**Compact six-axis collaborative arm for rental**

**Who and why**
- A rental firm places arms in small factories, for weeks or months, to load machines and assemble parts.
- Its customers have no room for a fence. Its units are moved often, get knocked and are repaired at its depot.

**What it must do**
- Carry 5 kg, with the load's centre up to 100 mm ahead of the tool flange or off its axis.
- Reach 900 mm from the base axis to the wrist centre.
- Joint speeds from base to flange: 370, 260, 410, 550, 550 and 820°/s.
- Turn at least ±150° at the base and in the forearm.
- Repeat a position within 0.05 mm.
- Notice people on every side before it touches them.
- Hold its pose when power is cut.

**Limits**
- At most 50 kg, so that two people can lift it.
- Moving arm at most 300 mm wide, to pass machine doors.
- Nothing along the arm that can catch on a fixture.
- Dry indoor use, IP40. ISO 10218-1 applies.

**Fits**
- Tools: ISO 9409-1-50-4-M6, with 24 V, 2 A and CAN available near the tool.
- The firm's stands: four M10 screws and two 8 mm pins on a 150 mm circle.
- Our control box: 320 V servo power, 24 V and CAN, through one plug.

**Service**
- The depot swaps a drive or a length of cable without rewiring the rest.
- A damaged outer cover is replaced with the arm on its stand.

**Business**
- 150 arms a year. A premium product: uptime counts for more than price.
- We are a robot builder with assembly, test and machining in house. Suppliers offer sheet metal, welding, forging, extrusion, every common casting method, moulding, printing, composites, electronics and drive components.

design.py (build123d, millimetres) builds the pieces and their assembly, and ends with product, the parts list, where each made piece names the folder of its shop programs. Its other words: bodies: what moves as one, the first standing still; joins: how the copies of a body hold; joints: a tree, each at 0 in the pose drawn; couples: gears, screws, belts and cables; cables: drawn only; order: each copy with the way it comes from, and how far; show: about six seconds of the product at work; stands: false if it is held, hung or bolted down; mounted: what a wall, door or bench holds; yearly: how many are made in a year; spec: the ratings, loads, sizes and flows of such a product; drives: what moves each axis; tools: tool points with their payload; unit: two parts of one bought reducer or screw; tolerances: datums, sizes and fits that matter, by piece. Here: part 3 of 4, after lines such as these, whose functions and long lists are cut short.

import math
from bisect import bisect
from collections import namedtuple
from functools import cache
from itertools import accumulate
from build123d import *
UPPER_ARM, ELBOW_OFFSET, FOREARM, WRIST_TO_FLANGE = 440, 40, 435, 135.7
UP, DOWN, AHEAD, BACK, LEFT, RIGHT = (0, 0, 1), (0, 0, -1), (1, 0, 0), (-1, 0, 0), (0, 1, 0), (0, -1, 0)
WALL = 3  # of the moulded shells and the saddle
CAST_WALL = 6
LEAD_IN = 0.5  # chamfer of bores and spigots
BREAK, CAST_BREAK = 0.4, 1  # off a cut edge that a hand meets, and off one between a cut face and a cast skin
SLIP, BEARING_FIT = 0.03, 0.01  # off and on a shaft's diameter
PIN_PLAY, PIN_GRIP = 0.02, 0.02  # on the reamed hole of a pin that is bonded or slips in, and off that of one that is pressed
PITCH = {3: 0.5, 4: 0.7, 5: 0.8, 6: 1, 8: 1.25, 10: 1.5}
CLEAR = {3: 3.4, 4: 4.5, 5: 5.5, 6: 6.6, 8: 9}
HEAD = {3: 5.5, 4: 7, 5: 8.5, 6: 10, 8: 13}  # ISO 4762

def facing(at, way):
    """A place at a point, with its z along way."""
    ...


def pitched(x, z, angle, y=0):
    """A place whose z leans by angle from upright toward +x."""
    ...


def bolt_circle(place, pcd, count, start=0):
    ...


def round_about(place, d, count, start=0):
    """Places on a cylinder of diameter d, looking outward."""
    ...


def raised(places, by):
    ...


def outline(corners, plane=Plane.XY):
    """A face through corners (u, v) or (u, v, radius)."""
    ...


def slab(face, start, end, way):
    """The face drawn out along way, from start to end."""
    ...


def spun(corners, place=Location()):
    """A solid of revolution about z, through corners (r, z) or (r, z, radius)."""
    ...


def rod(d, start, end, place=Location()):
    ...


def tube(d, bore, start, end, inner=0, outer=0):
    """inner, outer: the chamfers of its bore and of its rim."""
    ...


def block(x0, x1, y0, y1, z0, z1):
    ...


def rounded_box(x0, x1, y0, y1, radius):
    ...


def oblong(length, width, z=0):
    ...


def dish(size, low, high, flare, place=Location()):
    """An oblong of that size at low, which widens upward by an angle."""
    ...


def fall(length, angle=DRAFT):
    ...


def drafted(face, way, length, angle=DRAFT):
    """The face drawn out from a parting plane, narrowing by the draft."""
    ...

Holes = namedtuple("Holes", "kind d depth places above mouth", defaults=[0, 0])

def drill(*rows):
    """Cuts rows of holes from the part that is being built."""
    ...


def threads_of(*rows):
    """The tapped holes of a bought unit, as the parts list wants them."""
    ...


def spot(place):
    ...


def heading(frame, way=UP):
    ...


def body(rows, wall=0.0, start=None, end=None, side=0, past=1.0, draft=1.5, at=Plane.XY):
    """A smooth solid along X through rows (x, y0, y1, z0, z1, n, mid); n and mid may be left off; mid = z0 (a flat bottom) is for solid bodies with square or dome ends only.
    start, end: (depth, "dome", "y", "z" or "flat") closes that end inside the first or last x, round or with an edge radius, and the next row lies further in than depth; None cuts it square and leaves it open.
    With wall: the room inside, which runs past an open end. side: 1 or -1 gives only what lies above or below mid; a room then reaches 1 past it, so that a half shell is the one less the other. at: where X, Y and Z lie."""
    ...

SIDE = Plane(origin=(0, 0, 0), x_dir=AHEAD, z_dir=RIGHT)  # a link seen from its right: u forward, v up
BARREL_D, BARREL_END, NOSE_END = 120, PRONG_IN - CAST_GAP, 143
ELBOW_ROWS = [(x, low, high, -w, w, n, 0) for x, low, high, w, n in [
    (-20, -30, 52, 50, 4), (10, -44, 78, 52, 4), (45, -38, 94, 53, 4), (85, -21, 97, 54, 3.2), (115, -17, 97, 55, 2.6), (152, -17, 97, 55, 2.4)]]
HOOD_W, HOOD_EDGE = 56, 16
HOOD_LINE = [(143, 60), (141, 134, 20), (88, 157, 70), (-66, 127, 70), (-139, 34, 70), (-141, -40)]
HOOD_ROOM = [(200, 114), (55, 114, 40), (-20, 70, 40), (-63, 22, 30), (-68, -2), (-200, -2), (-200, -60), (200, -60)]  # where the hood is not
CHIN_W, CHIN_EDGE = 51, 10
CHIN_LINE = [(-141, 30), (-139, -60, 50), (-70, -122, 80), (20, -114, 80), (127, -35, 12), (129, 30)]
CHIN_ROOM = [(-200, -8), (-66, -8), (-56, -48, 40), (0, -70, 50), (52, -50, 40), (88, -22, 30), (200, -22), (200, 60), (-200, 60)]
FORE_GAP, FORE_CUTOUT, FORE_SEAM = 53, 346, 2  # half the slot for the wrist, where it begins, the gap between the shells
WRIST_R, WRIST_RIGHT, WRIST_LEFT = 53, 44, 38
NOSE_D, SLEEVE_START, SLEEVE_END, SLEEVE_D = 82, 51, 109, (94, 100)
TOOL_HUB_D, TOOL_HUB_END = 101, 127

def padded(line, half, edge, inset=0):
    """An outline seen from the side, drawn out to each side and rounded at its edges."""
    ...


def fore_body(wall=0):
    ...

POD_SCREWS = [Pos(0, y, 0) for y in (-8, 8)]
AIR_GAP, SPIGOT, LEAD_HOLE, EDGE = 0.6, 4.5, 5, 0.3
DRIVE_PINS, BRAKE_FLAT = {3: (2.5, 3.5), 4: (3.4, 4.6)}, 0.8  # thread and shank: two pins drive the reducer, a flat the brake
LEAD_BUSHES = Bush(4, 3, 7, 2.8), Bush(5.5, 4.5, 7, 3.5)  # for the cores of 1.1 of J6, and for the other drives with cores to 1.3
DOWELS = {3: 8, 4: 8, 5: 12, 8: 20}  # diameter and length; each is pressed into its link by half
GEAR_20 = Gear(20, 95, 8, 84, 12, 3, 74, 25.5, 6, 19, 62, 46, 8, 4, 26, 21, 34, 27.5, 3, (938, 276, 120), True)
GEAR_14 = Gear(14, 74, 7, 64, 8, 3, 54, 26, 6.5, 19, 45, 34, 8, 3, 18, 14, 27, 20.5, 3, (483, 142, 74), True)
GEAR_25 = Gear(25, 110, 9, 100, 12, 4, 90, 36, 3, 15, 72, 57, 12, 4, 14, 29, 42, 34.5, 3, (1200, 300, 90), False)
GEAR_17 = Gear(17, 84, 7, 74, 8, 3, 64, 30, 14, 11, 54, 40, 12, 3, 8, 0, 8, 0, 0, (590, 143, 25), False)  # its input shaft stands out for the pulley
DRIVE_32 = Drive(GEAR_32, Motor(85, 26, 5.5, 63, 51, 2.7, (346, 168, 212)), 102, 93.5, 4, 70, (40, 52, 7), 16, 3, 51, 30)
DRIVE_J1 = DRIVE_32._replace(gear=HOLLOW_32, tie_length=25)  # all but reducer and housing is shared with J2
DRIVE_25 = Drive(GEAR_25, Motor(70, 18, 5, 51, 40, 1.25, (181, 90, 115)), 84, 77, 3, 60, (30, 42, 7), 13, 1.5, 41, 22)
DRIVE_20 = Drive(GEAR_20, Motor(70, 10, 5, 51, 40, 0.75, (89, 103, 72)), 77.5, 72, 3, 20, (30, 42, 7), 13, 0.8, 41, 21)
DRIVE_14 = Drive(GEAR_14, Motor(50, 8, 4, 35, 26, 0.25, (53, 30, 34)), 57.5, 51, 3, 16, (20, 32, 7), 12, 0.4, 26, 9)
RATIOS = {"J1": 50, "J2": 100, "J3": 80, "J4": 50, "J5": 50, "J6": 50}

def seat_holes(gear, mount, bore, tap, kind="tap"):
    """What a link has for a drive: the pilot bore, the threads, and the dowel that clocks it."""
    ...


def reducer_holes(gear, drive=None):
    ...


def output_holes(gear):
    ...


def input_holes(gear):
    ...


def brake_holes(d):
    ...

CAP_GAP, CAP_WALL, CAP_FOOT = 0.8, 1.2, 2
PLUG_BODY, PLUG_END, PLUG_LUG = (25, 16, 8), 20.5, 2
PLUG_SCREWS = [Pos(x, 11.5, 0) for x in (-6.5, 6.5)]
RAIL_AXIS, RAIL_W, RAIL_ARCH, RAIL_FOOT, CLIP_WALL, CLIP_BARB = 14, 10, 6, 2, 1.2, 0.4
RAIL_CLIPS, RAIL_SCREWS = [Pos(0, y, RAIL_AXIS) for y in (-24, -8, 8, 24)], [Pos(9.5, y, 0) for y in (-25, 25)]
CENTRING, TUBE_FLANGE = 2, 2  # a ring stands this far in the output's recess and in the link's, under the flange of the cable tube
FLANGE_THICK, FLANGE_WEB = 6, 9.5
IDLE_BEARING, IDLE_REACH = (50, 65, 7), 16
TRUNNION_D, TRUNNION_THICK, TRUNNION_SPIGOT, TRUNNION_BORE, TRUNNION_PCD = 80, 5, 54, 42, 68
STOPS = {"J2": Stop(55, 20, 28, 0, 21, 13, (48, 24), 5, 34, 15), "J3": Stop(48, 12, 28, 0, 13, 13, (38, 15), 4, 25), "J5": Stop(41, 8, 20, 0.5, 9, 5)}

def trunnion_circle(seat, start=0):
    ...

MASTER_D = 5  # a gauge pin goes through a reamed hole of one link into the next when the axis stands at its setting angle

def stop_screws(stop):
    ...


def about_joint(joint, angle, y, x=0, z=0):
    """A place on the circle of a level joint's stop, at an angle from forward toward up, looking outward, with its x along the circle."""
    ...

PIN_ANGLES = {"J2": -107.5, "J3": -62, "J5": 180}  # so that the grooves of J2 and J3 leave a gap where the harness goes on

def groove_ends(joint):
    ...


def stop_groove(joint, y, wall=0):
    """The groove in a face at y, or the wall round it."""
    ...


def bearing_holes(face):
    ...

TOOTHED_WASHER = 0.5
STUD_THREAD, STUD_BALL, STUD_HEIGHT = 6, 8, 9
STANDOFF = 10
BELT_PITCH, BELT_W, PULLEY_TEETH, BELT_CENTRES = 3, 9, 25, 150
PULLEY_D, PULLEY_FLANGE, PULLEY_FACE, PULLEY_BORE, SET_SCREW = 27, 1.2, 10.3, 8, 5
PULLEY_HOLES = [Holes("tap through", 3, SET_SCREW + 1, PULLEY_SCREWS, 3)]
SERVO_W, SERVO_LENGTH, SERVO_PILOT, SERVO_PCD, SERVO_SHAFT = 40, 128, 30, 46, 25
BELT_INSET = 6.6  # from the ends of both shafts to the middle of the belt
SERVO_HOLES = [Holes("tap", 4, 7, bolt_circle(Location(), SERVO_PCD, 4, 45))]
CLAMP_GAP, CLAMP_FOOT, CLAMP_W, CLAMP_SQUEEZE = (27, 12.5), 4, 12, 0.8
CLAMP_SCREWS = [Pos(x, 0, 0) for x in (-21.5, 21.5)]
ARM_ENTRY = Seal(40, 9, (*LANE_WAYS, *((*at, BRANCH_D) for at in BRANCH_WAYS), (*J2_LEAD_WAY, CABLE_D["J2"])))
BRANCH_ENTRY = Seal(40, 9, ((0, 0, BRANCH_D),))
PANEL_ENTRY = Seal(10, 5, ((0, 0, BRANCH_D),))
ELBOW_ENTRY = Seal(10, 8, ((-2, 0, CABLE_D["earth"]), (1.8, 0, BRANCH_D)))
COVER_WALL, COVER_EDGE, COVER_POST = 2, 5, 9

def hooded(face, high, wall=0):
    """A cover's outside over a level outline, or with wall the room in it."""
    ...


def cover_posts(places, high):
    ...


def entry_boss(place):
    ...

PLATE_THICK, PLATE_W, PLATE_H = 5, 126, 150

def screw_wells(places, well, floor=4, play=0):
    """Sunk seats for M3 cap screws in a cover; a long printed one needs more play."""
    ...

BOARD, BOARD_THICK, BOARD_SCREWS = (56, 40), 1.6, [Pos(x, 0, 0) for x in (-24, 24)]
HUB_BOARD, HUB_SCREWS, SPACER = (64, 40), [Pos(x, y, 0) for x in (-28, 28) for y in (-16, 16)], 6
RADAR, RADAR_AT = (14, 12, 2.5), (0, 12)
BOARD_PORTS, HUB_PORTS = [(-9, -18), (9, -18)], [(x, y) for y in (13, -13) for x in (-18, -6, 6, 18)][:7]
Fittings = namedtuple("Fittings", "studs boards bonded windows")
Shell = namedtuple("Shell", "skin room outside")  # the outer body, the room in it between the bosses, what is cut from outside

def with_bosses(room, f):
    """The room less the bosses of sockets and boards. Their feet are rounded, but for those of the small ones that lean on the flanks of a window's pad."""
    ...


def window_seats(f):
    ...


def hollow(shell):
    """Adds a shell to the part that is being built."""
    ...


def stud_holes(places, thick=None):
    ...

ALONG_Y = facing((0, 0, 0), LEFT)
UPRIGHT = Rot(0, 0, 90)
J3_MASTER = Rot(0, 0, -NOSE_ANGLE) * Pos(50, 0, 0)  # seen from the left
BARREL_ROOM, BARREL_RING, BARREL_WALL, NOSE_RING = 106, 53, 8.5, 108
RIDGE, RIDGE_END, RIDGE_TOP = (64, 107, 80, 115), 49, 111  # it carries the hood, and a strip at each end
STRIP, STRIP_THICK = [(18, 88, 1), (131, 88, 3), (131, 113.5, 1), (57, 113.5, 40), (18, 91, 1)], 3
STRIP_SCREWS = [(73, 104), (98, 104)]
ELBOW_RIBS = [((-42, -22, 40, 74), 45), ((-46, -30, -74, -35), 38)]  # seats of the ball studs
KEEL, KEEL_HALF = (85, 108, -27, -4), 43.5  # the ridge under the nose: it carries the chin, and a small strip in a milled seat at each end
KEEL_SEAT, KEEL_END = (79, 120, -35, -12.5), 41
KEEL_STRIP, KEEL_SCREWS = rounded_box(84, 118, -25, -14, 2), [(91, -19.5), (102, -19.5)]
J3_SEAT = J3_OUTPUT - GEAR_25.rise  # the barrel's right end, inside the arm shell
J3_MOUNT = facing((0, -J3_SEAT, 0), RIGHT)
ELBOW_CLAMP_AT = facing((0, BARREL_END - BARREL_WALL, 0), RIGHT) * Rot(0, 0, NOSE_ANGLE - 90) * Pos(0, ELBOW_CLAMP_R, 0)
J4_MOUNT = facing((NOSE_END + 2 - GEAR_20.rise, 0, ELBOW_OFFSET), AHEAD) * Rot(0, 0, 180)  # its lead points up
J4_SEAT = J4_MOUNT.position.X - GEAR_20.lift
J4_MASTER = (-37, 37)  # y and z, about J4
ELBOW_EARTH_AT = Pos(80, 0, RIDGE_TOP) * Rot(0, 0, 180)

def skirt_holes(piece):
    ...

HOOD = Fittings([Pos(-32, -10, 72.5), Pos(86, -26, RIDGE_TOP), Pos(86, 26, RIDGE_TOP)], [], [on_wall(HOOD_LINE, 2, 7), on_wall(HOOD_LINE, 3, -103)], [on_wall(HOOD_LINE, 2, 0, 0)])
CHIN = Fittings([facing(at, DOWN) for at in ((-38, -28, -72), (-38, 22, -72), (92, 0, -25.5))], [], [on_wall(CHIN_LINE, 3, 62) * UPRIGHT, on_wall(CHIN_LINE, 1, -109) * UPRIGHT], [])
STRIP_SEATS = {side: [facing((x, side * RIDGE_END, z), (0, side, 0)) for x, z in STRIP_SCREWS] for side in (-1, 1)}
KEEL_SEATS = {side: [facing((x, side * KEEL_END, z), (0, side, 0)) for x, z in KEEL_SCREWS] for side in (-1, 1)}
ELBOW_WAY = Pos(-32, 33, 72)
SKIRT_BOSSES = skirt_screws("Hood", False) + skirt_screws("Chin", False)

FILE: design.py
ELBOW_HOLES = [
    *seat_holes(GEAR_25, J3_MOUNT, J3_SEAT - BARREL_RING + 1, 9), Holes("tap through", 4, BARREL_WALL, [ELBOW_CLAMP_AT * at * facing((0, 0, -BARREL_WALL), DOWN) for at in CLAMP_SCREWS]),
    *bearing_holes(facing((0, BARREL_END, 0), LEFT)), Holes("ream", MASTER_D, 5, [facing((0, BARREL_END, 0), LEFT) * J3_MASTER, facing((NOSE_END, J4_MASTER[0], ELBOW_OFFSET + J4_MASTER[1]), AHEAD)]),
    Holes("spot", GEAR_20.flange + 1, NOSE_END - J4_SEAT, [facing((NOSE_END, 0, ELBOW_OFFSET), AHEAD)]), *seat_holes(GEAR_20, J4_MOUNT, J4_SEAT - NOSE_RING + 1, 9),
    Holes("tap", 4, 8, STRIP_SEATS[-1] + STRIP_SEATS[1] + KEEL_SEATS[-1] + KEEL_SEATS[1] + [ELBOW_EARTH_AT]), *stud_holes(HOOD.studs[:1] + CHIN.studs), stud_holes(HOOD.studs[1:])[1], Holes("drill", ELBOW_ENTRY.d, 36, [ELBOW_WAY], 3),
    Holes("spot", 12, 0.01, raised(SKIRT_BOSSES, 0.01), 3), Holes("tap", 3, 8, SKIRT_BOSSES)]


def rib(corners, half):
    face = outline(rounded_box(*corners, 4), SIDE)
    return drafted(face, LEFT, half) + drafted(face, RIGHT, half)


def barrel(r, right, left, edge=0):
    """A cast drum about y, widest at its parting."""
    corner = (edge,) if edge else ()
    return spun([(0, -right), (r - fall(right), -right, *corner), (r, 0), (r - fall(left), left, *corner), (0, left)], ALONG_Y)


def elbow_blank(stock=0):
    posts = [spun([(0, -10), (5.2 + fall(10 + stock), -10), (5.2, stock), (0, stock)], at) for at in SKIRT_BOSSES]
    return body(ELBOW_ROWS, at=SIDE).fuse(barrel(BARREL_D / 2, J3_SEAT + stock, BARREL_END + stock), rib(RIDGE, RIDGE_END + stock), rib(KEEL, KEEL_HALF), *(rib(*r) for r in ELBOW_RIBS), *posts)


def elbow_room(past=2):
    ring, far = GEAR_25.body / 2 - 3, BARREL_END - BARREL_WALL
    nose = body(ELBOW_ROWS, CAST_WALL, at=SIDE) & block(-5, NOSE_RING, -60, 60, -60, 120)
    drum = spun([(0, -J3_SEAT - past), (ring, -J3_SEAT - past), (ring, -BARREL_RING), (BARREL_ROOM / 2, -BARREL_RING, 3), (BARREL_ROOM / 2, far, 3), (27, far), (27, BARREL_END + past), (0, BARREL_END + past)], ALONG_Y)
    throat, rim = GEAR_20.seat_d / 2 - 3, GEAR_20.flange / 2 - 3
    wide, deep = DRIVE_20.case / 2 + 2.5, (J4_MOUNT * GEAR_20.motor_at * DRIVE_20.back).position.X - 3
    mouth = spun([(0, deep), (wide, deep, 3), (wide, NOSE_RING - 5), (throat, NOSE_RING - 5), (throat, J4_SEAT + 3), (rim, J4_SEAT + 3), (rim, NOSE_END + past), (0, NOSE_END + past)], facing((0, 0, ELBOW_OFFSET), AHEAD))
    return nose.fuse(drum, mouth) - stop_groove("J3", BARREL_END, 4)


@cache
def make_elbow():
    with BuildPart() as elbow:
        add(elbow_blank())
        add([elbow_room(), block(NOSE_END, 200, -80, 80, -50, 130), block(0, NOSE_END, -80, 80, RIDGE_TOP, 130), stop_groove("J3", BARREL_END)], mode=Mode.SUBTRACT)
        add([slab(outline(rounded_box(*KEEL_SEAT, 5.5), SIDE), KEEL_END, BARREL_END, way) for way in (LEFT, RIGHT)], mode=Mode.SUBTRACT)
        drill(*ELBOW_HOLES)
    return elbow.part


def cap(line, half, edge, fittings):
    """The hood or the chin, before its rim is cut."""
    longer = [(x, z + (0 if r else math.copysign(9, z - line[2][1])), *r) for x, z, *r in line]
    return Shell(padded(line, half, edge), with_bosses(padded(longer, half, edge, WALL), fittings), window_seats(fittings))


def cap_opening(corners):
    return slab(outline(corners, SIDE), -110, 110, LEFT)


@cache
def make_hood():
    with BuildPart() as hood:
        hollow(cap(HOOD_LINE, HOOD_W, HOOD_EDGE, HOOD))
        add(cap_opening(HOOD_ROOM), mode=Mode.SUBTRACT)
        drill(skirt_holes("Hood"))
    return hood.part


def strip_body(corners, screws):
    with BuildPart() as strip:
        extrude(outline(corners), STRIP_THICK, dir=UP)
        drill(Holes("drill", CLEAR[4], STRIP_THICK, [Pos(*at, STRIP_THICK) for at in screws]))
    return strip.part


@cache
def make_hood_strip():
    return strip_body(STRIP, STRIP_SCREWS)


@cache
def make_chin_strip():
    return strip_body(KEEL_STRIP, KEEL_SCREWS)


@cache
def make_chin():
    with BuildPart() as chin:
        hollow(cap(CHIN_LINE, CHIN_W, CHIN_EDGE, CHIN))
        add(cap_opening(CHIN_ROOM), mode=Mode.SUBTRACT)
        drill(skirt_holes("Chin"))
    return chin.part


# ---------------------------------------------------------------- forearm
FRAME_START, FRAME_HALF, FRAME_RIGHT, FRAME_LEFT, FRAME_GAP = NOSE_END + 2, 43, 60, 56, 47
FRAME_TROUGH, FRAME_FLOOR, FRAME_SLOT = (156, 352, -51, 47), -37, 364
SERVO_X = FOREARM - BELT_CENTRES
SERVO_WINDOW, TAIL_WINDOW = (SERVO_X - 27, SERVO_X + 32, -23, 23), (SERVO_X - 22, SERVO_X + 46, -20, 20)  # in the left wall, and for the motor's tail and the cables in the right one
FRAME_POCKETS, FRAME_POCKET_DEEP = [(214, 240, -21, 21), (170, 194, -21, 21)], 7  # in both walls, to save weight
SERVO_PLATE, SERVO_PLATE_THICK, SERVO_SLOTS = (78, 74), 4, [Pos(x, y, 0) for x in (-26, 26) for y in (-31, 31)]
SERVO_RISE, SERVO_BOSS, SERVO_POCKET = 10, 52, 44  # the plate is a shallow cup, which brings the motor's shaft level with the reducer's
SERVO_CORNERS = 5, 9, 5  # of flange, boss and pocket
SERVO_SLACK, SERVO_TAKE_UP = 6, 2  # the belt goes over a pulley's flange with 4.1; it is then set by the pitch of its span
SERVO_PLATE_AT = facing((SERVO_X, FRAME_LEFT, 0), LEFT)
SERVO_AT = SERVO_PLATE_AT * Pos(0, 0, SERVO_RISE)
SERVO_PLATE_HOLES = [Holes("sink", CLEAR[4], SERVO_PLATE_THICK, raised(SERVO_HOLES[0].places, SERVO_RISE + SERVO_PLATE_THICK))]
J4_FACE = facing((FRAME_START, 0, 0), BACK)
J5_MOUNT = facing((FOREARM, FRAME_GAP, 0), RIGHT)
J5_LEFT, J5_RIGHT = facing((FOREARM, FRAME_LEFT, 0), LEFT), facing((FOREARM, -FRAME_RIGHT, 0), RIGHT)
J5_PIN_AT = about_joint("J5", PIN_ANGLES["J5"], -FRAME_RIGHT, FOREARM)
BELT_Y = FRAME_LEFT + SERVO_RISE + SERVO_SHAFT - BELT_INSET
BELT_GUARD, GUARD_WALL, GUARD_PLAY = (32, 37), 1.5, 0.4  # width and height
GUARD_SCREWS = [Pos(67, y, 0) for y in (-21, 21)]
FORE_HUB_AT = Pos(327, -2, FRAME_FLOOR) * UPRIGHT
FRAME_WAY = 27  # clear of the cables from J4, which turn freely in their tube
COIL_X, COIL_R, COIL_PITCH = 187, 29, 27  # they lie in a loose coil of a turn and a half, which winds and unwinds with J4
COIL_CLAMP_AT, COIL_NOTCH = Pos(COIL_X + 1.5 * COIL_PITCH, -54.5, 26), 54  # in a notch of the right wall
J4_FRONT, J4_INSIDE = (facing((x, 0, 0), AHEAD) for x in (FRAME_SLOT, FRAME_TROUGH[0]))
SIDE_COVER_AT = facing((0, -FRAME_RIGHT, 0), RIGHT)  # its x is forward, its y is up
FORE_RAIL_AT, FORE_CLAMP_AT = SIDE_COVER_AT * Pos(283, 0, 0), SIDE_COVER_AT * Pos(339, 2, 0) * UPRIGHT
FORE_CLIPS = dict(zip(("J5", "J6", "tool"), (FORE_RAIL_AT * at for at in RAIL_CLIPS[1:])))
FORE_EARTHS = [SIDE_COVER_AT * Pos(208, -22, 0) * UPRIGHT, SIDE_COVER_AT * Pos(272, -35, 0)]  # a screw for each wire
# A lid closes the trough, with a tongue over the holes in its front wall. A side cover closes plugs and trunnion, and carries the tool contacts on a tower, so that no wire but the sensors' is left on the shell
LID, LID_AT, LID_TONGUE = (150, 356, -FRAME_RIGHT - 3, FRAME_LEFT), Pos(0, 0, FRAME_HALF), 28
LID_SCREWS = [Pos(x, y, 0) for x in (175, 275, 330) for y in ((FRAME_TROUGH[2] - FRAME_RIGHT) / 2, (FRAME_TROUGH[3] + FRAME_LEFT) / 2)]
LID_WAYS = [Pos(*spot(FORE_HUB_AT * Pos(*HUB_PORTS[k]))[:2], COVER_WALL) for k in (4, 5)]
SIDE_COVER_HIGH, NECK_HALF, NECK_HIGH, NECK_CAP = 23, 13, 19, 26
SIDE_COVER = [(197, FRAME_HALF, 6), (197, -28, 6), (235, -FRAME_HALF, 20), (349, -FRAME_HALF, 6), (349, -18, 3), (380, -18, 6), (380, 18, 6), (349, 18, 3), (349, FRAME_HALF, 6)]
SIDE_COVER_SCREWS, SIDE_COVER_EAR = [Pos(*at) for at in ((202, 8), (245, -38), (344, -38), (344, 38))], Pos(FOREARM + TRUNNION_PCD / 2, 0, TRUNNION_THICK)  # the ear takes one of the trunnion's threads
FORE_STUD_Z, NOSE_STUD_X = 31, 399  # each shell has three pairs of studs, the foremost beside the wrist
RIGHT_FORE = Fittings([facing((x, -FRAME_RIGHT, z), RIGHT) for x in (185, 358.5, NOSE_STUD_X) for z in (-FORE_STUD_Z, FORE_STUD_Z)], [facing((262, -89, 0), RIGHT) * UPRIGHT], [Pos(260, 0, 72)], [Pos(260, 0, 86)])
LEFT_FORE = Fittings([facing((x, FRAME_LEFT, z), LEFT) for x in (204, 372, NOSE_STUD_X) for z in (-FORE_STUD_Z, FORE_STUD_Z)], [facing((238, 83, 0), LEFT) * UPRIGHT.inverse()], [pitched(252, -60, 175.5)], [pitched(253, -74.7, 175.5)])
INSERT, INSERT_TURN, CONTACT_PITCH = (64, 22), 33, 9.4
INSERT_AT = Pos(380, -104, 2) * Rot(0, 0, INSERT_TURN) * facing((0, 0, 0), RIGHT) * UPRIGHT
INSERT_SUNK, INSERT_THICK, INSERT_FLARE, INSERT_PLAY, SHUT_OFF = 2, 3, 40, 0.5, 3
CONTACTS = [Pos((k - 2.5) * CONTACT_PITCH, 0, 0) for k in range(6)]
TOWER, TOWER_TOP = (60, 18), SIDE_COVER_AT.inverse() * INSERT_AT * Pos(0, 0, -INSERT_SUNK - INSERT_THICK)
TOWER_AT = Pos(*spot(TOWER_TOP)[:2]) * UPRIGHT
TOWER_WAY = TOWER_AT * CONTACTS[2] * Pos(0, 0, SIDE_COVER_HIGH)

FRAME_HOLES = [
    Holes("bore", GEAR_20.pilot, CENTRING + TUBE_FLANGE, [J4_FACE]), Holes("spot", FRAME_WAY, FRAME_TROUGH[0] - FRAME_START + 1, [J4_FACE]), Holes("drill", CLEAR[4], FRAME_TROUGH[0] - FRAME_START, GEAR_20.output_places(J4_FACE)),
    Holes("drill", 8, FRAME_SLOT - FRAME_TROUGH[1], GEAR_20.output_places(J4_FRONT)),  # a straight driver reaches the screws of J4 through these
    Holes("ream", MASTER_D, FRAME_SLOT - FRAME_TROUGH[1] + 1, [J4_FRONT]), Holes("ream", MASTER_D, 8, [facing((FRAME_START, *J4_MASTER), BACK)]),
    Holes("bore", GEAR_17.body, FRAME_LEFT - FRAME_GAP + 1, [J5_LEFT]), Holes("drill", CLEAR[3], FRAME_LEFT - FRAME_GAP, GEAR_17.flange_places(J5_LEFT)),
    Holes("bore", TRUNNION_SPIGOT, FRAME_RIGHT - FRAME_GAP + 1, [J5_RIGHT]), Holes("tap through", 4, FRAME_RIGHT - FRAME_GAP, trunnion_circle(J5_RIGHT, 30)), Holes("ream", STOPS["J5"].pin + PIN_PLAY, FRAME_RIGHT - FRAME_GAP + 1, [J5_PIN_AT]),
    Holes("tap through", 4, 9, RIGHT_FORE.studs[:2] + LEFT_FORE.studs[:2] + LEFT_FORE.studs[4:] + FORE_EARTHS[:1] + [SERVO_PLATE_AT * at for at in SERVO_SLOTS]),
    Holes("tap", 4, 8, LEFT_FORE.studs[2:4] + RIGHT_FORE.studs[2:] + FORE_EARTHS[1:] + [clamp * at for clamp in (FORE_CLAMP_AT, COIL_CLAMP_AT) for at in CLAMP_SCREWS] + [SERVO_PLATE_AT * at for at in GUARD_SCREWS]),
    Holes("tap", 3, 7, [FORE_RAIL_AT * at for at in RAIL_SCREWS] + [SIDE_COVER_AT * at for at in SIDE_COVER_SCREWS] + [LID_AT * at for at in LID_SCREWS]),
    Holes("tap through", 3, FRAME_HALF + FRAME_FLOOR, [facing((*spot(FORE_HUB_AT * at)[:2], -FRAME_HALF), DOWN) for at in HUB_SCREWS])]


def frame_outline(grow=0):
    half = FRAME_HALF + grow
    with BuildSketch(SIDE, mode=Mode.PRIVATE) as side:
        with Locations((FOREARM, 0)):
            Circle(half)
            Rectangle(FOREARM - FRAME_START, 2 * half, align=(Align.MAX, Align.CENTER))
    return side.sketch.face()


def frame_slot():
    return outline([(FRAME_SLOT, -FRAME_GAP, 18), (FOREARM + 70, -FRAME_GAP), (FOREARM + 70, FRAME_GAP), (FRAME_SLOT, FRAME_GAP, 18)])


@cache
def make_forearm_frame():
    with BuildPart() as frame:
        add(slab(frame_outline(), -FRAME_RIGHT, FRAME_LEFT, LEFT))
        add(slab(frame_slot(), -FRAME_HALF, FRAME_HALF, UP), mode=Mode.SUBTRACT)
        rear, (right, *_, left) = frame.faces().sort_by(Axis.X)[0], frame.faces().filter_by(Axis.Y).sort_by(Axis.Y)
        slot = frame.edges().filter_by(lambda e: e.center().X > FRAME_START and abs(e.center().Y) < FRAME_GAP + 0.1).filter_by(Axis.Z, reverse=True)
        chamfer({*rear.edges(), *right.edges(), *left.edges(), *slot}, BREAK)
        add(slab(outline(rounded_box(*FRAME_TROUGH, 14)), FRAME_FLOOR, FRAME_HALF, UP), mode=Mode.SUBTRACT)
        for window, way in ((SERVO_WINDOW, LEFT), (TAIL_WINDOW, RIGHT)):
            add(slab(outline(rounded_box(*window, 5.5), SIDE), 0, FRAME_RIGHT, way), mode=Mode.SUBTRACT)
        for pocket in FRAME_POCKETS:
            add([slab(outline(rounded_box(*pocket, 5.5), SIDE), y - FRAME_POCKET_DEEP, y, way) for y, way in ((FRAME_LEFT, LEFT), (FRAME_RIGHT, RIGHT))], mode=Mode.SUBTRACT)
        add(COIL_CLAMP_AT * block(-COIL_NOTCH / 2, COIL_NOTCH / 2, -CLAMP_W, CLAMP_W, 0, FRAME_HALF), mode=Mode.SUBTRACT)
        drill(*FRAME_HOLES)
    return frame.part


@cache
def make_servo_plate():
    with BuildPart() as plate:
        with BuildSketch():
            RectangleRounded(*SERVO_PLATE, SERVO_CORNERS[0])
            with Locations(*(at * Pos((SERVO_TAKE_UP - SERVO_SLACK) / 2, 0, 0) for at in SERVO_SLOTS)):
                SlotCenterToCenter(SERVO_SLACK + SERVO_TAKE_UP, CLEAR[4], mode=Mode.SUBTRACT)
        extrude(amount=SERVO_PLATE_THICK)
        with BuildSketch():
            RectangleRounded(SERVO_BOSS, SERVO_BOSS, SERVO_CORNERS[1])
            Circle(SERVO_PILOT / 2 + 0.1, mode=Mode.SUBTRACT)
        extrude(amount=SERVO_RISE + SERVO_PLATE_THICK)
        with BuildSketch():
            RectangleRounded(SERVO_POCKET, SERVO_POCKET, SERVO_CORNERS[2])
        extrude(amount=SERVO_RISE, mode=Mode.SUBTRACT)
        drill(*SERVO_PLATE_HOLES)
    return plate.part


def guard_body(wall):
    width, high = BELT_GUARD
    tunnel = Pos((BELT_CENTRES - SERVO_TAKE_UP) / 2, 0, 0) * Solid.extrude(Face(oblong(BELT_CENTRES + SERVO_TAKE_UP + width - 2 * wall, width - 2 * wall)), (0, 0, high - wall))
    return tunnel.fillet(GUARD_WALL + 1 - wall, tunnel.edges().group_by(Axis.Z)[-1])


@cache
def make_belt_guard():
    """Its rim follows servo plate, frame and reducer."""
    width = BELT_GUARD[0]
    with BuildPart() as guard:
        add(guard_body(0))
        add(guard_body(GUARD_WALL), mode=Mode.SUBTRACT)
        for half, high in ((SERVO_PLATE[0] / 2, SERVO_PLATE_THICK), (SERVO_BOSS / 2, SERVO_RISE + SERVO_PLATE_THICK)):
            add(block(-half, half + GUARD_PLAY, -width, width, 0, high + GUARD_PLAY), mode=Mode.SUBTRACT)
        for d, high in ((GEAR_17.body, FRAME_GAP + GEAR_17.depth - FRAME_LEFT), (GEAR_17.pcd + HEAD[3], GEAR_17.m)):
            add(rod(d + 2 * GUARD_PLAY, 0, high + GUARD_PLAY, Pos(BELT_CENTRES, 0, 0)), mode=Mode.SUBTRACT)
        with BuildSketch():
            with Locations((GUARD_SCREWS[0].position.X, 0)):
                SlotCenterToCenter(2 * GUARD_SCREWS[1].position.Y, 10, rotation=90)
                Rectangle(10, width - 2 * GUARD_WALL, mode=Mode.SUBTRACT)
        extrude(amount=CLAMP_FOOT)
        drill(Holes("drill", CLEAR[4], CLAMP_FOOT, raised(GUARD_SCREWS, CLAMP_FOOT)))
    return guard.part


@cache
def make_forearm_lid():
    front, low = FRAME_TROUGH[1] - 0.3, -FRAME_HALF - LID_TONGUE
    web = outline([(front, 0), (front - 10, 0), (front - 3, low), (front, low)], Plane.XZ)
    with BuildPart() as lid:
        extrude(outline(rounded_box(*LID, 4)), COVER_WALL)
        add([block(front - COVER_WALL, front, -LID_TONGUE, LID_TONGUE, low, 0), *(slab(web, LID_TONGUE - COVER_WALL, LID_TONGUE, way) for way in (LEFT, RIGHT)), *map(entry_boss, LID_WAYS)])
        drill(Holes("drill", CLEAR[3], COVER_WALL, raised(LID_SCREWS, COVER_WALL)), Holes("drill", PANEL_ENTRY.d, PANEL_ENTRY.thick, LID_WAYS))
    return lid.part


def side_cover_body(wall):
    neck = outline(rounded_box(TOWER_AT.position.X - 12, FOREARM, -NECK_HALF, NECK_HALF, 6))
    return hooded(outline(SIDE_COVER), SIDE_COVER_HIGH, wall).fuse(hooded(neck, NECK_HIGH, wall), hooded(Pos(FOREARM, 0) * Face(Wire.make_circle(NECK_CAP)), NECK_HIGH, wall))


def tower(wall, low, high):
    return TOWER_AT * slab(Face(oblong(*(v - 2 * wall for v in TOWER))), low, high, UP)


@cache
def make_side_cover():
    with BuildPart() as cover:
        add([side_cover_body(0), tower(0, 0, 60), SIDE_COVER_EAR * slab(Pos(-3, 0) * Face(oblong(16, 10)), 0, CLAMP_FOOT, UP)])
        add([side_cover_body(COVER_WALL), tower(COVER_WALL, 0, SIDE_COVER_HIGH - COVER_WALL), tower(COVER_WALL, SIDE_COVER_HIGH, 60)], mode=Mode.SUBTRACT)
        add([TOWER_TOP * block(-40, 40, -15, 30, 0, 30) & tower(-1, SIDE_COVER_HIGH, 70), rod(TRUNNION_D + 0.6, 0, TRUNNION_THICK, Pos(FOREARM, 0))], mode=Mode.SUBTRACT)
        add([entry_boss(TOWER_WAY), *cover_posts(SIDE_COVER_SCREWS, SIDE_COVER_HIGH)])
        drill(*screw_wells(SIDE_COVER_SCREWS, SIDE_COVER_HIGH), Holes("drill", PANEL_ENTRY.d, PANEL_ENTRY.thick, [TOWER_WAY]), Holes("drill", CLEAR[4], CLAMP_FOOT, raised([SIDE_COVER_EAR], CLAMP_FOOT)))
    return cover.part


def fore_lid(side):
    """In plan, the part of a shell that wraps over the top (the right one) or the underside (the left one)."""
    near, far = side * FORE_GAP, -side * (FORE_GAP - FORE_SEAM)
    rear = [(100, far - 12), (203, far - 12, 5), (210, far, 5)] if side < 0 else [(100, far)]
    return outline([*rear, (FORE_CUTOUT - 2, far, 8), (FORE_CUTOUT, near - side * 8, 30), (FORE_CUTOUT + 32, near), (100, near)])


def fore_mouth():
    top = [(-FRAME_RIGHT - 1, FRAME_HALF + 0.4), (-FORE_GAP, FRAME_HALF + 1), (FORE_GAP, FRAME_HALF + 1), (FRAME_LEFT + 1, FRAME_HALF + 0.4)]
    return slab(outline([(y, -z) for y, z in top] + top[::-1], Plane.YZ), 140, 160, AHEAD)


def fore_shell(side):
    fittings = LEFT_FORE if side > 0 else RIGHT_FORE
    pads = [spun([(0, STANDOFF), (7.5, STANDOFF), (11.5, STANDOFF + 4), (0, STANDOFF + 4)], at * hole) for at in fittings.bonded for hole in BOARD_SCREWS]
    outside = window_seats(fittings)
    if side < 0:
        floor = -INSERT_SUNK - INSERT_THICK
        pads.append(dish([v + 3 for v in INSERT], floor - WALL, 4, INSERT_FLARE, INSERT_AT))
        seen = INSERT[1] * math.cos(math.radians(INSERT_TURN)) + INSERT_THICK * math.sin(math.radians(INSERT_TURN))  # the insert's width as the shell goes on over it
        way = dish((INSERT[0] + 2 * INSERT_PLAY, seen + 2 * INSERT_PLAY), -12, 16, SHUT_OFF, facing((INSERT_AT * Pos(0, 0, floor + INSERT_THICK / 2)).position, RIGHT) * UPRIGHT)
        outside.append(dish([v + 0.4 for v in INSERT], floor, 7, INSERT_FLARE, INSERT_AT) + way)
    return Shell(fore_body(), with_bosses(fore_body(WALL), fittings).cut(*pads), outside)


@cache
def make_forearm_shell(side):
    with BuildPart() as shell:
        hollow(fore_shell(side))
        add(slab(fore_lid(side), 0, 120, (0, 0, -side)) + block(100, 520, *sorted((side * FORE_GAP, side * 200)), -120, 120), mode=Mode.INTERSECT)
        add(fore_mouth(), mode=Mode.SUBTRACT)
    return shell.part


@cache
def make_contact_insert():
    with BuildPart() as insert:
        extrude(Face(oblong(*INSERT)), INSERT_THICK, dir=DOWN)
        drill(Holes("drill", 3, INSERT_THICK, CONTACTS))
    return insert.part


@cache
def make_contact():
    with BuildPart() as contact:
        revolve(outline([(0, -6), (0.8, -6), (0.8, -INSERT_THICK), (1.45, -INSERT_THICK), (1.45, 0), (2.4, 0), (2.4, 1.6, 1.2), (0, 1.6)], Plane.XZ), Axis.Z)
    return contact.part


# ---------------------------------------------------------------- wrist and tool flange
WRIST_ROOM, WRIST_FLOOR, WRIST_NECK = 93, 30, 75
ALONG_X = facing((0, 0, 0), AHEAD)
TOOL_HUB_START, TOOL_WEB = SLEEVE_END + 1, 116.5
J6_MOUNT = ALONG_X * Pos(0, 0, TOOL_HUB_START - GEAR_14.rise)
J6_SEAT, J6_RING = J6_MOUNT.position.X - GEAR_14.lift, 18
WRIST_EARTH_AT = facing((0, WRIST_FLOOR, 0), RIGHT) * Rot(0, 0, 180)
SLEEVE_SCREWS = round_about(ALONG_X * Pos(0, 0, 81), NOSE_D, 8)
WRIST_HOLES = [
    *bearing_holes(facing((0, -WRIST_RIGHT, 0), RIGHT)), Holes("spot", 56, 0.01, [facing((0, WRIST_FLOOR - 0.01, 0), RIGHT)], 3),
    Holes("spot", 101, 0.01, [facing((0, WRIST_LEFT + 0.01, 0), LEFT)], 6), Holes("bore", GEAR_17.out_d, 2, [facing((0, WRIST_LEFT, 0), LEFT)]), Holes("drill", CLEAR[3], WRIST_LEFT - WRIST_FLOOR, GEAR_17.output_places(facing((0, WRIST_LEFT, 0), LEFT))),
    Holes("tap through", 4, WRIST_LEFT - WRIST_FLOOR, [facing((0, WRIST_LEFT, 0), LEFT)]), *seat_holes(GEAR_14, J6_MOUNT, J6_RING + 1, 10)]
WRIST_SIDE_HOLES = [Holes("tap", 3, 5.5, SLEEVE_SCREWS), Holes("ream", MASTER_D, 3.5, [facing((-WRIST_R, 0, 0), BACK)], 0.5)]


def wrist_blank(stock=0):
    end, r = J6_SEAT + stock, NOSE_D / 2 + 2
    nose = spun([(0, 15), (WRIST_NECK / 2, 15), (WRIST_NECK / 2, 43), (r, SLEEVE_START - 1), (r, end), (0, end)], ALONG_X)
    return nose + barrel(WRIST_R, WRIST_RIGHT + 2, WRIST_LEFT + 2, 7)


def wrist_room(past=3):
    near = 8.5 - WRIST_RIGHT
    drum = spun([(0, -WRIST_RIGHT - past), (27, -WRIST_RIGHT - past), (27, near), (WRIST_ROOM / 2, near, 5), (WRIST_ROOM / 2, WRIST_FLOOR - 1.5, 5), (0, WRIST_FLOOR - 1.5)], ALONG_Y)
    wide, throat = DRIVE_14.case / 2 + 2.5, GEAR_14.seat_d / 2 - 3
    return drum + spun([(0, 20), (throat, 20), (wide, 27), (wide, J6_SEAT - J6_RING), (throat, J6_SEAT - J6_RING), (throat, J6_SEAT + past), (0, J6_SEAT + past)], ALONG_X)


@cache
def make_wrist():
    with BuildPart() as wrist:
        add(wrist_blank())
        add([wrist_room(), block(-60, 60, -60, -WRIST_RIGHT, -60, 60), stop_groove("J5", -WRIST_RIGHT), ALONG_X * tube(NOSE_D + 10, NOSE_D, SLEEVE_START, 120)], mode=Mode.SUBTRACT)
        drill(*WRIST_HOLES, *WRIST_SIDE_HOLES)
    return wrist.part


SLEEVE_SEATS = raised(SLEEVE_SCREWS, 7.4)


@cache
def make_wrist_sleeve():
    bore, (rear, front) = NOSE_D / 2 + 0.2, (d / 2 for d in SLEEVE_D)
    with BuildPart() as sleeve:
        revolve(outline([(bore, SLEEVE_START), (rear, SLEEVE_START, 2), (rear + 0.7, 64), (rear, 64.5), (rear + 0.8, 65), (front, SLEEVE_END), (bore, SLEEVE_END)], Plane.XZ), Axis.Z)
        drill(Holes("sink", CLEAR[3], 8, [ALONG_X.inverse() * at for at in SLEEVE_SEATS], 2))
    return sleeve.part


# ISO 9409-1-50-4-M6; these two pieces are built along z, with J5 at z = 0
TOOL_D, TOOL_BOSS, TOOL_BOSS_HIGH, TOOL_RECESS, TOOL_RECESS_DEEP, TOOL_PCD = 90, 63, 6.5, 31.5, 6.7, 50
TOOL_SCREWS = round_about(Pos(0, 0, 121), TOOL_D, 6, 30)
TOOL_SEATS = raised(TOOL_SCREWS, (TOOL_HUB_D - TOOL_D) / 2 - 0.3)
TOOL_DOWEL, TOOL_DOWEL_PLAY = Pos(36, 0, TOOL_WEB), 0.05  # it only clocks the flange, whose rim centres it and whose pin hole is the zero of J6
TOOL_HUB_HOLES = [Holes("drill", CLEAR[3], TOOL_WEB - TOOL_HUB_START, GEAR_14.output_places(Pos(0, 0, TOOL_WEB))), Holes("ream", 4 - PIN_GRIP, TOOL_WEB - TOOL_HUB_START + 1, [TOOL_DOWEL])]
TOOL_HUB_RIM_HOLES = [Holes("sink", CLEAR[4], 6, TOOL_SEATS, 0.4)]
TOOL_HOLES = [Holes("tap", 6, 11, bolt_circle(Pos(0, 0, WRIST_TO_FLANGE), TOOL_PCD, 4, 45), mouth=BREAK), Holes("ream", 6, 6.5, [Pos(TOOL_PCD / 2, 0, WRIST_TO_FLANGE)], mouth=BREAK),
              Holes("ream", 4 + TOOL_DOWEL_PLAY, DOWELS[4] / 2 + 1, [TOOL_DOWEL * Rot(180, 0, 0)])]
TOOL_RIM_HOLES = [Holes("tap", 4, 8, TOOL_SCREWS)]


def tool_hub_profile():
    rim, bore, pilot, way, c = TOOL_HUB_D / 2, TOOL_D / 2, (GEAR_14.pilot - SLIP) / 2, GEAR_14.shaft / 2 + 0.5, LEAD_IN
    return [(way, TOOL_WEB), (bore, TOOL_WEB), (bore, TOOL_HUB_END - c), (bore + c, TOOL_HUB_END), (rim, TOOL_HUB_END, 2), (rim, TOOL_HUB_START + c), (rim - c, TOOL_HUB_START),
            (pilot, TOOL_HUB_START), (pilot, TOOL_HUB_START - 1.8 + EDGE), (pilot - EDGE, TOOL_HUB_START - 1.8), (way, TOOL_HUB_START - 1.8)]


@cache
def make_tool_hub():
    with BuildPart() as hub:
        revolve(outline(tool_hub_profile(), Plane.XZ), Axis.Z)
        drill(*TOOL_HUB_HOLES, *TOOL_HUB_RIM_HOLES)
    return hub.part


def tool_flange_profile():
    rim, boss, recess, face, c = (TOOL_D - SLIP) / 2, TOOL_BOSS / 2 - 0.01, TOOL_RECESS / 2, WRIST_TO_FLANGE, LEAD_IN
    plate, floor, relief = face - TOOL_BOSS_HIGH, face - TOOL_RECESS_DEEP, GEAR_14.out_pcd / 2 + 3.5
    return [(0, floor), (recess, floor), (recess, face - c), (recess + c, face), (boss - c, face), (boss, face - c), (boss, plate), (rim - c, plate), (rim, plate - c), (rim, TOOL_WEB + c), (rim - c, TOOL_WEB),
            (relief, TOOL_WEB), (relief, TOOL_WEB + 3.5), (0, TOOL_WEB + 3.5)]


@cache
def make_tool_flange():
    with BuildPart() as flange:
        revolve(outline(tool_flange_profile(), Plane.XZ), Axis.Z)
        drill(*TOOL_HOLES, *TOOL_RIM_HOLES)
    return flange.part


# ---------------------------------------------------------------- parts list
PIECES, PLACES, BODIES, JOINS, ORDER = {}, {}, {"base": []}, [], []
ALUMINIUM, CASTING = "aluminium 6061-T6", "aluminium A356"  # the castings are solution treated and aged to T6 before they are milled
BLUE, DARK, BLACK = "#2440a8 paint", "#48484b paint", "#141416 paint"  # with no metal flake, for the radar; masked at fits and earth tags
DRIVES = {"J1": DRIVE_J1, "J2": DRIVE_32, "J3": DRIVE_25, "J4": DRIVE_20, "J6": DRIVE_14}
REDUCER_TORQUE = {"J1": 76, "J2": 137, "J3": 63, "J4": 25, "J5": 16, "J6": 5.4}


def made(material, finish, *names):
    PIECES.update({name: {"folder": name.lower().replace(" ", "_"), "material": material, "finish": finish} for name in names})


def bought(name, unit, material, finish, grams, **more):
    PIECES[name] = {"bought": unit, "material": material, "finish": finish, "grams": grams, **more}


def male(d, start, end):
    return [{"male": True, "d": d, "pitch": PITCH.get(d, 1), "from": [0, 0, start], "to": [0, 0, end]}]


made(CASTING, BLACK, "Base", "Wrist")
made(CASTING, BLUE, "Fork", "Left cheek cover", "Right cheek cover")
made(CASTING, DARK, "Upper arm", "Elbow")
made(ALUMINIUM, DARK, "Collar", "Forearm frame", "Hood strip", "Chin strip")
made(ALUMINIUM, BLACK, "Connector plate", "Tool hub")
made(ALUMINIUM, "aluminium", "Drive flange 32", "Drive flange 25", "Trunnion", "Servo plate", "J1 motor housing", "Centring ring 32", "Centring ring 20", "Stop keeper")
made("aluminium 7075-T6", "aluminium", "Tool flange", "Stop slider", "Stop lug")
made("mild steel S235", "zinc steel", "Stop pin 20", "Stop pin 12")
made("PA12", BLUE, "Saddle cover")
made("PC-ABS", BLUE, "Left arm shell", "Right arm shell", "Front panel", "Rear panel", "Hood", "Chin", "Left forearm shell", "Right forearm shell")
made("PA12", BLACK, "Wrist sleeve", "Contact insert")
made("PA12", "white plastic", "Harness clamp", "Lead clamp", "Plug rail", "Trunnion liner")
made("PA12", "black plastic", "Belt guard", "Arm cover", "Forearm lid", "Forearm side cover")
made("PC", "white plastic", "Light window")
made("acetal (POM)", "white plastic", "Cable tube 32", "Cable tube 20")
made("FR4", "green", "Sensor board", "Hub board")
for drive in (DRIVE_32, DRIVE_25, DRIVE_20, DRIVE_14):
    size, motor = drive.gear.size, drive.motor
    made("steel C45", "blackened steel", f"Rotor shaft {size}")
    made(ALUMINIUM, "aluminium", f"Motor housing {size}")
    made("PA12", "black plastic", f"Encoder cap {size}")
    unit = f"frameless torque motor {motor.d} x {motor.stack}, bore {motor.bore}, {motor.torque} N m, 320 V winding with thermistor, earth lead and insulating caps"
    bought(f"Stator {size}", unit, "laminated silicon steel", "steel", motor.grams[0])
    bought(f"Windings {size}", unit, "copper, potted", "copper", motor.grams[1])
    bought(f"Winding caps {size}", unit, "aramid paper", "yellow plastic", round(motor.d / 30))
    bought(f"Rotor {size}", unit, "steel ring with neodymium magnets", "nickel", motor.grams[2])
    unit = f"spring-applied brake {drive.brake_torque} N m, 24 V, bore {drive.brake_seat}, {drive.case} x {drive.brake}"
    bought(f"Brake body {size}", unit, "mild steel S235", "zinc steel", round(drive.case ** 2 * drive.brake * 0.0034), threads=threads_of(*brake_holes(drive)))
    bought(f"Brake disc {size}", unit, "steel hub, aluminium disc with linings", "black linings", drive.brake_seat + 5)
    bought(f"Encoder ring {size}", f"magnetic encoder ring {drive.ring}, bore {drive.ring_seat}, absolute 18 bit", "stainless steel", "steel", round(drive.ring * 0.7))
for joint, ratio in RATIOS.items():
    drive = DRIVES.get(joint)
    gear = drive.gear if drive else GEAR_17
    rating = f"{gear.size}, {ratio} to 1, {REDUCER_TORQUE[joint]} N m"
    unit = f"strain wave reducer, hollow unit {rating}, bore {gear.bore}" if gear.stock else f"strain wave reducer, cup component set {rating}, housed to order with crossed roller bearing and seals"
    bought(f"{joint} reducer housing", unit, "alloy steel", "grey steel", gear.grams[0], threads=threads_of(*reducer_holes(gear, drive)))
    bought(f"{joint} reducer output", unit, "bearing steel", "bright steel", gear.grams[1], threads=threads_of(*output_holes(gear)))
    bought(f"{joint} reducer input", unit, "alloy steel", "bright steel", gear.grams[2], threads=threads_of(*input_holes(gear)))
for name, (d, outer, width), grams in [(f"Rotor bearing {d.gear.size}", d.bearing, d.bearing[0] * 0.4) for d in DRIVES.values()] + [("Idle bearing", IDLE_BEARING, 26)]:
    for ring in ("outer", "inner"):
        bought(f"{name} {ring} ring", f"thin section ball bearing {d} x {outer} x {width}, radial, sealed", "bearing steel", "ground steel", grams)
bought("Encoder reader", "magnetic encoder reader, absolute 18 bit, multiturn, two channels and a thermistor input, supply and safe data on one screened pair", "aluminium", "black plastic", 4)
bought("Drive plug", "keyed plug and socket, 10 poles, 3 mm pitch, 600 V 8.5 A, with latch, screw lug and boots", "PBT-GF30", "black plastic", 8)
bought("Wrist plug", "keyed circular in-line plug and socket, 12 across, 9 poles, 400 V 3 A, push-pull, touch-proof, with strain reliefs", "PBT-GF30", "black plastic", 9)
bought("Tool plug", "keyed circular in-line plug and socket, 12 across, 4 poles, 60 V 4 A, push-pull, with strain reliefs", "PBT-GF30", "orange plastic", 8)
SERVO = "AC servo motor 150 W, 0.48 N m, 200 V, with 0.5 N m brake, absolute encoder on one screened pair, keyway and lead"
bought("J5 motor case", SERVO, "aluminium", "black paint", 755, threads=threads_of(*SERVO_HOLES))
bought("J5 motor shaft", SERVO, "steel", "bright steel", 45)
bought("Pulley", "timing pulley HTD 3M, 25 teeth, 9 mm belt, without hub, bore 8 with keyway", "aluminium 6061", "aluminium", 12, threads=threads_of(PULLEY_HOLES[0]._replace(depth=SET_SCREW)))
bought("Shaft key", "parallel key 2 x 2 x 10, DIN 6885 A", "steel C45", "bright steel", 0.3)
bought("Belt", "timing belt HTD 3M, 3 mm pitch, 9 wide, endless, 375 long, 125 teeth", "rubber", "black rubber", 8, flexible=True)
CONNECTOR = "heavy rectangular connector 24B, 64 poles and earth, 400 V 16 A, keyed, with locking lever, grip frame and two cable glands"
bought("Inlet", CONNECTOR, "aluminium", "grey paint", 310)
bought("Cable grip", CONNECTOR, "steel and rubber", "black rubber", 30)
bought("Plug", CONNECTOR, "aluminium", "grey paint", 420)
bought("Service socket", "circular connector M12, panel socket, 5 poles", "brass", "nickel", 18, threads=male(12, 0, -PLATE_THICK - 9))
bought("Panel nut", "panel nut M12 x 1", "brass", "nickel", 3, threads=[{**male(12, 0, 3)[0], "male": False}])
bought("Earth tag", "ring terminal M4, 0.5 to 1.5 mm2", "copper", "tin", 1)
bought("Toothed washer", "toothed lock washer M4, DIN 6798 A", "spring steel", "zinc steel", 0.1)
for size in LEAD_BUSHES:
    bought(f"Lead bush {size.bore}", f"insulating bush {size.bore} x {size.d} x {size.length}", "nylon", "white plastic", 0.1)
bought("Crush block", "energy absorber of closed-cell aluminium foam, 22 MPa plateau, cut to shape", "aluminium foam", "aluminium", 23)
for stop, grams in ((STOPS["J2"], 5.3), (STOPS["J3"], 2), (STOPS["J5"], 0.4)):
    bought(f"Groove buffer {stop.width}", f"polyurethane stop buffer {stop.width} x {stop.depth}", "polyurethane rubber", "black rubber", grams)
for name, (d, length) in (("Stop pin 8", STOPS["J5"][1:3]), *((f"Dowel {d}", (d, n)) for d, n in DOWELS.items())):
    bought(name, f"hardened dowel pin {d} m6 x {length}, steel, ISO 8734", "hardened steel, 60 HRC", "ground steel", round(d * d * length * 0.00616, 1))
for name, m in (("Drive pin", 3), ("Drive pin 4", 4)):
    bought(name, f"slotted headless screw with shank M{m} x {2 * m}, ISO 2342", "steel", "bright steel", round(m ** 3 * 0.011, 1), threads=male(m, 0, -DRIVE_PINS[m][0]))
bought("Clamp insert", "slit multi-hole cable insert 27 x 12 x 13.3", "rubber NBR", "black rubber", 3.5)
for name, seal, grams in (("Arm entry", ARM_ENTRY, 11), ("Branch entry", BRANCH_ENTRY, 13), ("Panel entry", PANEL_ENTRY, 0.4), ("Elbow entry", ELBOW_ENTRY, 0.6)):
    bought(name, f"slit cable entry {seal.d} x {seal.thick}, for {len(seal.ways)}", "rubber NBR", "black rubber", grams)
bought("Ball stud", "ball stud M4, ball 8 with hexagon socket 3", "steel", "zinc steel", 4, threads=male(4, 0, -STUD_THREAD))
bought("Snap socket", "snap socket for a ball stud of 8, with four fingers, 60 N to pull off", "PC", "white plastic", 0.6)
bought("Standoff", "bonding standoff M3 x 10, base 14", "aluminium", "aluminium", 1, threads=[{**male(3, 0, 7)[0], "male": False}])
bought("Spacer", "spacer sleeve 3.2 x 6 x 6", "aluminium", "aluminium", 0.3)
bought("Radar module", "60 GHz radar module with antennas in its package, 3.3 V 0.3 W", "FR4", "black plastic", 1)
bought("Contact", "gold-plated contact pad with solder tail, for a hole of 3, 2 A", "brass", "gold", 0.5)
PIECES.update({"Board screw": {"bought": "TAPPING 2.9x9.5"}, "Set screw": {"bought": "ISO4026 M3x5"}})
# Cap screws are of class 12.9. Screws and studs in metal take medium thread locker, cured before a shell goes on; metal is glued to metal with retaining compound.
SCREW_KINDS = {"Cap screw": "ISO4762", "Countersunk screw": "ISO10642", "Button screw": "ISO7380"}


# ---------------------------------------------------------------- where each copy goes, and in what order
def put(piece, body, *places):
    """Places copies of a piece on a body and gives their names."""
    first = len(PLACES.setdefault(piece, [])) + 1
    PLACES[piece] += places
    names = [f"{piece}-{first + k}" for k in range(len(places))]
    BODIES.setdefault(body, []).extend(names)
    return names


def step(steps, copies, frame=None, way=UP, travel=30):
    steps.append({"put": copies, "from": heading(frame, way), "travel": travel} if frame is not None else {"put": copies})
    return copies


def fit(steps, piece, body, place, way=UP, travel=30):
    """One copy, brought in along a way of its own place."""
    return step(steps, put(piece, body, place), place, way, travel)[0]


def fit_row(steps, piece, body, places, travel):
    """Copies that each come in along their z; those that are parallel share a step."""
    names, rows = put(piece, body, *places), {}
    for name, at in zip(names, places):
        rows.setdefault(tuple(round(v, 3) + 0 for v in heading(at)), (at, []))[1].append(name)
    for at, row in rows.values():
        step(steps, row, at, UP, travel)
    return names


def screw(steps, m, length, body, frame, places, lift=0, kind="Cap screw"):
    piece = f"{kind} M{m}x{length}"
    PIECES[piece] = {"bought": f"{SCREW_KINDS[kind]} M{m}x{length}"}
    return fit_row(steps, piece, body, [frame * at for at in raised(places, lift)], length + 2)


def group(steps, name, inner, frame, way, travel):
    steps.append({"group": name, "steps": inner})
    step(steps, ["@" + name], frame, way, travel)


def join(a, b, how):
    JOINS.append([a, b, how])


def reducer(joint, held, driven, mount):
    return [*put(f"{joint} reducer housing", held, mount), *put(f"{joint} reducer output", driven, mount), *put(f"{joint} reducer input", f"{joint} rotor", mount)]


MOTORS, MOUNTS, IDLE_RINGS = {}, {}, {}


def fit_dowel(steps, d, link, body, place):
    join(fit(steps, f"Dowel {d}", body, place * Pos(0, 0, -DOWELS[d] / 2), UP, DOWELS[d]), link, "press")


def fit_drive(steps, joint, link, held, driven, mount, length):
    """Builds a drive on the bench, lowers it into its seat, lead first, and screws it down. It is exchanged as a whole, with its lead and its half of a plug."""
    d, spins, bench, press, case = DRIVES[joint], f"{joint} rotor", [], [], []
    g, size, at = d.gear, d.gear.size, mount * d.gear.motor_at
    MOUNTS[joint] = (held, mount)
    unit = step(bench, reducer(joint, held, driven, mount))
    fit_row(bench, "Drive pin" if g.in_m == 3 else "Drive pin 4", spins, [at * pin for pin in g.pin_places(DOWN)], 8)
    shaft = step(press, put(f"Rotor shaft {size}", spins, at))[0]  # it stands on its collar on the anvil, while the bearing is pressed on by its inner ring
    rotor = fit(press, f"Rotor {size}", spins, at, DOWN, 80)
    race = at * Pos(0, 0, d.bearing_top - d.bearing[2])
    outer, inner = step(press, put(f"Rotor bearing {size} outer ring", held, race) + put(f"Rotor bearing {size} inner ring", spins, race), at, DOWN, 40)
    group(bench, f"{joint} rotor", press, at, DOWN, 30)
    housing = step(case, put("J1 motor housing" if joint == "J1" else f"Motor housing {size}", held, at))[0]
    bush = fit(case, f"Lead bush {d.bush.bore}", held, at * d.bush_at, UP, 10)
    stator, *_ = step(case, [put(f"{piece} {size}", held, at)[0] for piece in ("Stator", "Windings", "Winding caps")], at, UP, 90)
    group(bench, f"{joint} stator", case, at, DOWN, 120)
    _, disc = step(bench, put(f"Brake body {size}", held, at) + put(f"Brake disc {size}", spins, at), at, DOWN, 30)
    screw(bench, d.tie_m, d.tie_length, held, at, d.ties(d.brake_end, DOWN))
    ring = fit(bench, f"Encoder ring {size}", spins, at, DOWN, 12)
    for piece, pod in (("Encoder reader", d.reader_at), ("Lead clamp", d.clamp_at)):
        fit(bench, piece, held, at * pod, UP, 12)
    screw(bench, 3, 6, held, at, [pod * hole for pod in (d.reader_at, d.clamp_at) for hole in POD_SCREWS], 3)
    fit_earth(bench, held, at * d.earth_at, 6)
    fit(bench, f"Encoder cap {size}", held, at * d.back, UP, 12)
    screw(bench, 3, 6, held, at * d.back, d.cap_screws, CAP_FOOT)
    join(inner, shaft, "press")
    for part, seat in ((unit[2], shaft), (rotor, shaft), (disc, shaft), (ring, shaft), (stator, housing), (outer, housing), (bush, housing)):
        join(part, seat, "glue")
    fit_dowel(steps, 3, link, held, g.dowel_place(mount * Pos(0, 0, -g.lift)))
    group(steps, f"{joint} drive", bench, mount, UP, 140)
    screw(steps, g.m, length, held, mount, g.flange_places(Location()), g.thick)
    MOTORS[joint] = [stator, rotor]


def fit_cable_tube(gear, body, mount):
    fit(ORDER, f"Centring ring {gear.size}", body, mount * Pos(0, 0, gear.rise), UP, 8)
    fit(ORDER, f"Cable tube {gear.size}", body, mount * gear.motor_at, UP, 150)


def fit_seal(steps, piece, link, body, place):
    join(fit(steps, piece, body, place, UP, 25), link, "glue")

def fit_plug(steps, body, place):
    fit(steps, "Drive plug", body, place, UP, 15)
    screw(steps, 3, 6, body, place, PLUG_SCREWS, PLUG_LUG)


def fit_plug_rail(body, frame, place, clips):
    rail = fit(ORDER, "Plug rail", body, frame * place, UP, 20)
    screw(ORDER, 3, 8, body, frame * place, RAIL_SCREWS, RAIL_FOOT)
    for name, at in clips.items():
        join(fit(ORDER, "Tool plug" if name == "tool" else "Wrist plug", body, frame * at, UP, 15), rail, "snap")


def fit_idle_bearing(steps, joint, link, held, parent, frame, y):
    """The bearing and the two buffers in a link's idle side."""
    face = frame * facing((0, y, 0), LEFT if y > 0 else RIGHT)
    race = face * Pos(0, 0, -IDLE_BEARING[2])
    outer, IDLE_RINGS[joint] = step(steps, put("Idle bearing outer ring", held, race) + put("Idle bearing inner ring", parent, race), face, UP, 12)
    join(outer, link, "glue")
    seats = [frame * about_joint(joint, a, y) * Pos(0, 0, -STOPS[joint].depth) for a in groove_ends(joint)]
    for buffer in fit_row(steps, f"Groove buffer {STOPS[joint].width}", held, seats, 16):
        join(buffer, link, "glue")


def fit_trunnion(joint, link, body, frame, seat, pin_at, start=0):
    stop = STOPS[joint]
    if stop.head:
        fit(ORDER, f"Stop pin {stop.pin}", body, frame * pin_at, UP, 32)
        screw(ORDER, stop.m, 12, body, frame * pin_at, stop_screws(stop), kind="Countersunk screw")
    else:
        join(fit(ORDER, f"Stop pin {stop.pin}", body, frame * pin_at * Pos(0, 0, -stop.sunk - stop.length), UP, 26), link, "glue")
    trunnion = fit(ORDER, "Trunnion", body, frame * seat * Rot(0, 0, start))
    screw(ORDER, 4, 16, body, frame, trunnion_circle(seat, start), TRUNNION_THICK)
    join(IDLE_RINGS[joint], trunnion, "glue")
    join(fit(ORDER, "Trunnion liner", body, frame * seat, UP, 32), trunnion, "glue")


def fit_drive_flange(flange, link, body, seat):
    gear = flange.gear
    fit_dowel(ORDER, 5, link, body, flange.dowel_place(seat))
    fit(ORDER, f"Drive flange {gear.size}", body, seat)
    screw(ORDER, gear.out_m, 16 if gear.out_m == 5 else 14, body, seat, gear.output_places(Location()), FLANGE_WEB - flange.reach)
    screw(ORDER, gear.out_m, 16, body, seat, flange.circle(Location()), FLANGE_THICK)


def fit_clamp(body, place):
    fit(ORDER, "Clamp insert", body, place, UP, 20)
    fit(ORDER, "Harness clamp", body, place, UP, 20)
    screw(ORDER, 4, 10, body, place, CLAMP_SCREWS, CLAMP_FOOT)


def fit_cover(piece, body, place, ways, length, screws, lift, more=None):
    """A cover gets its entries on the bench, and is screwed down."""
    bench = []
    cover = step(bench, put(piece, body, place))[0]
    for at in ways:
        fit_seal(bench, "Panel entry", cover, body, place * at)
    if more:
        more(bench, cover)
    group(ORDER, piece.lower(), bench, place, UP, 80)
    screw(ORDER, 3, length, body, place, screws, lift)


def fit_earth(steps, body, place, length):
    fit(steps, "Earth tag", body, place, UP, 8)
    fit(steps, "Toothed washer", body, place * Pos(0, 0, 1), UP, 8)
    screw(steps, 4, length, body, place, [Location()], 1 + TOOTHED_WASHER)


def fit_hub_board(body, place):
    fit_row(ORDER, "Spacer", body, [place * at for at in HUB_SCREWS], 10)
    fit(ORDER, "Hub board", body, place * Pos(0, 0, SPACER), UP, 90)
    screw(ORDER, 3, 12, body, place, HUB_SCREWS, SPACER + BOARD_THICK)


def fit_shell(piece, body, frame, fittings, way, steps=ORDER):
    """Fits a shell out on the bench, and snaps it onto its studs."""
    studs = fit_row(steps, "Ball stud", body, [frame * at for at in fittings.studs], 10)
    bench = []
    shell = step(bench, put(piece, body, frame))[0]
    for window in fit_row(bench, "Light window", body, [frame * at for at in fittings.windows], 10) if fittings.windows else ():
        join(window, shell, "glue")
    sockets = put("Snap socket", body, *(frame * at for at in fittings.studs))
    step(bench, sockets, frame * fittings.studs[0], DOWN, 10)
    for at in fittings.boards + fittings.bonded:
        card, top = [], frame * at
        holes = [top * hole for hole in BOARD_SCREWS]
        under = [hole * Pos(0, 0, -BOARD_THICK) * Rot(180, 0, 0) for hole in holes]
        if at in fittings.bonded:
            for post in step(bench, put("Standoff", body, *holes), top, DOWN, 14):
                join(post, shell, "glue")
        board = step(card, put("Sensor board", body, top * Pos(0, 0, -BOARD_THICK)))[0]
        join(fit(card, "Radar module", body, top * Pos(*RADAR_AT), UP, 6), board, "solder")
        group(bench, board.lower(), card, top, DOWN, 20)
        if at in fittings.bonded:
            screw(bench, 3, 6, body, Location(), under)
        else:
            fit_row(bench, "Board screw", body, under, 12)
    group(steps, piece.lower(), bench, frame, way, 140)
    for socket, stud in zip(sockets, studs):
        join(socket, shell, "glue")
        join(socket, stud, "snap")
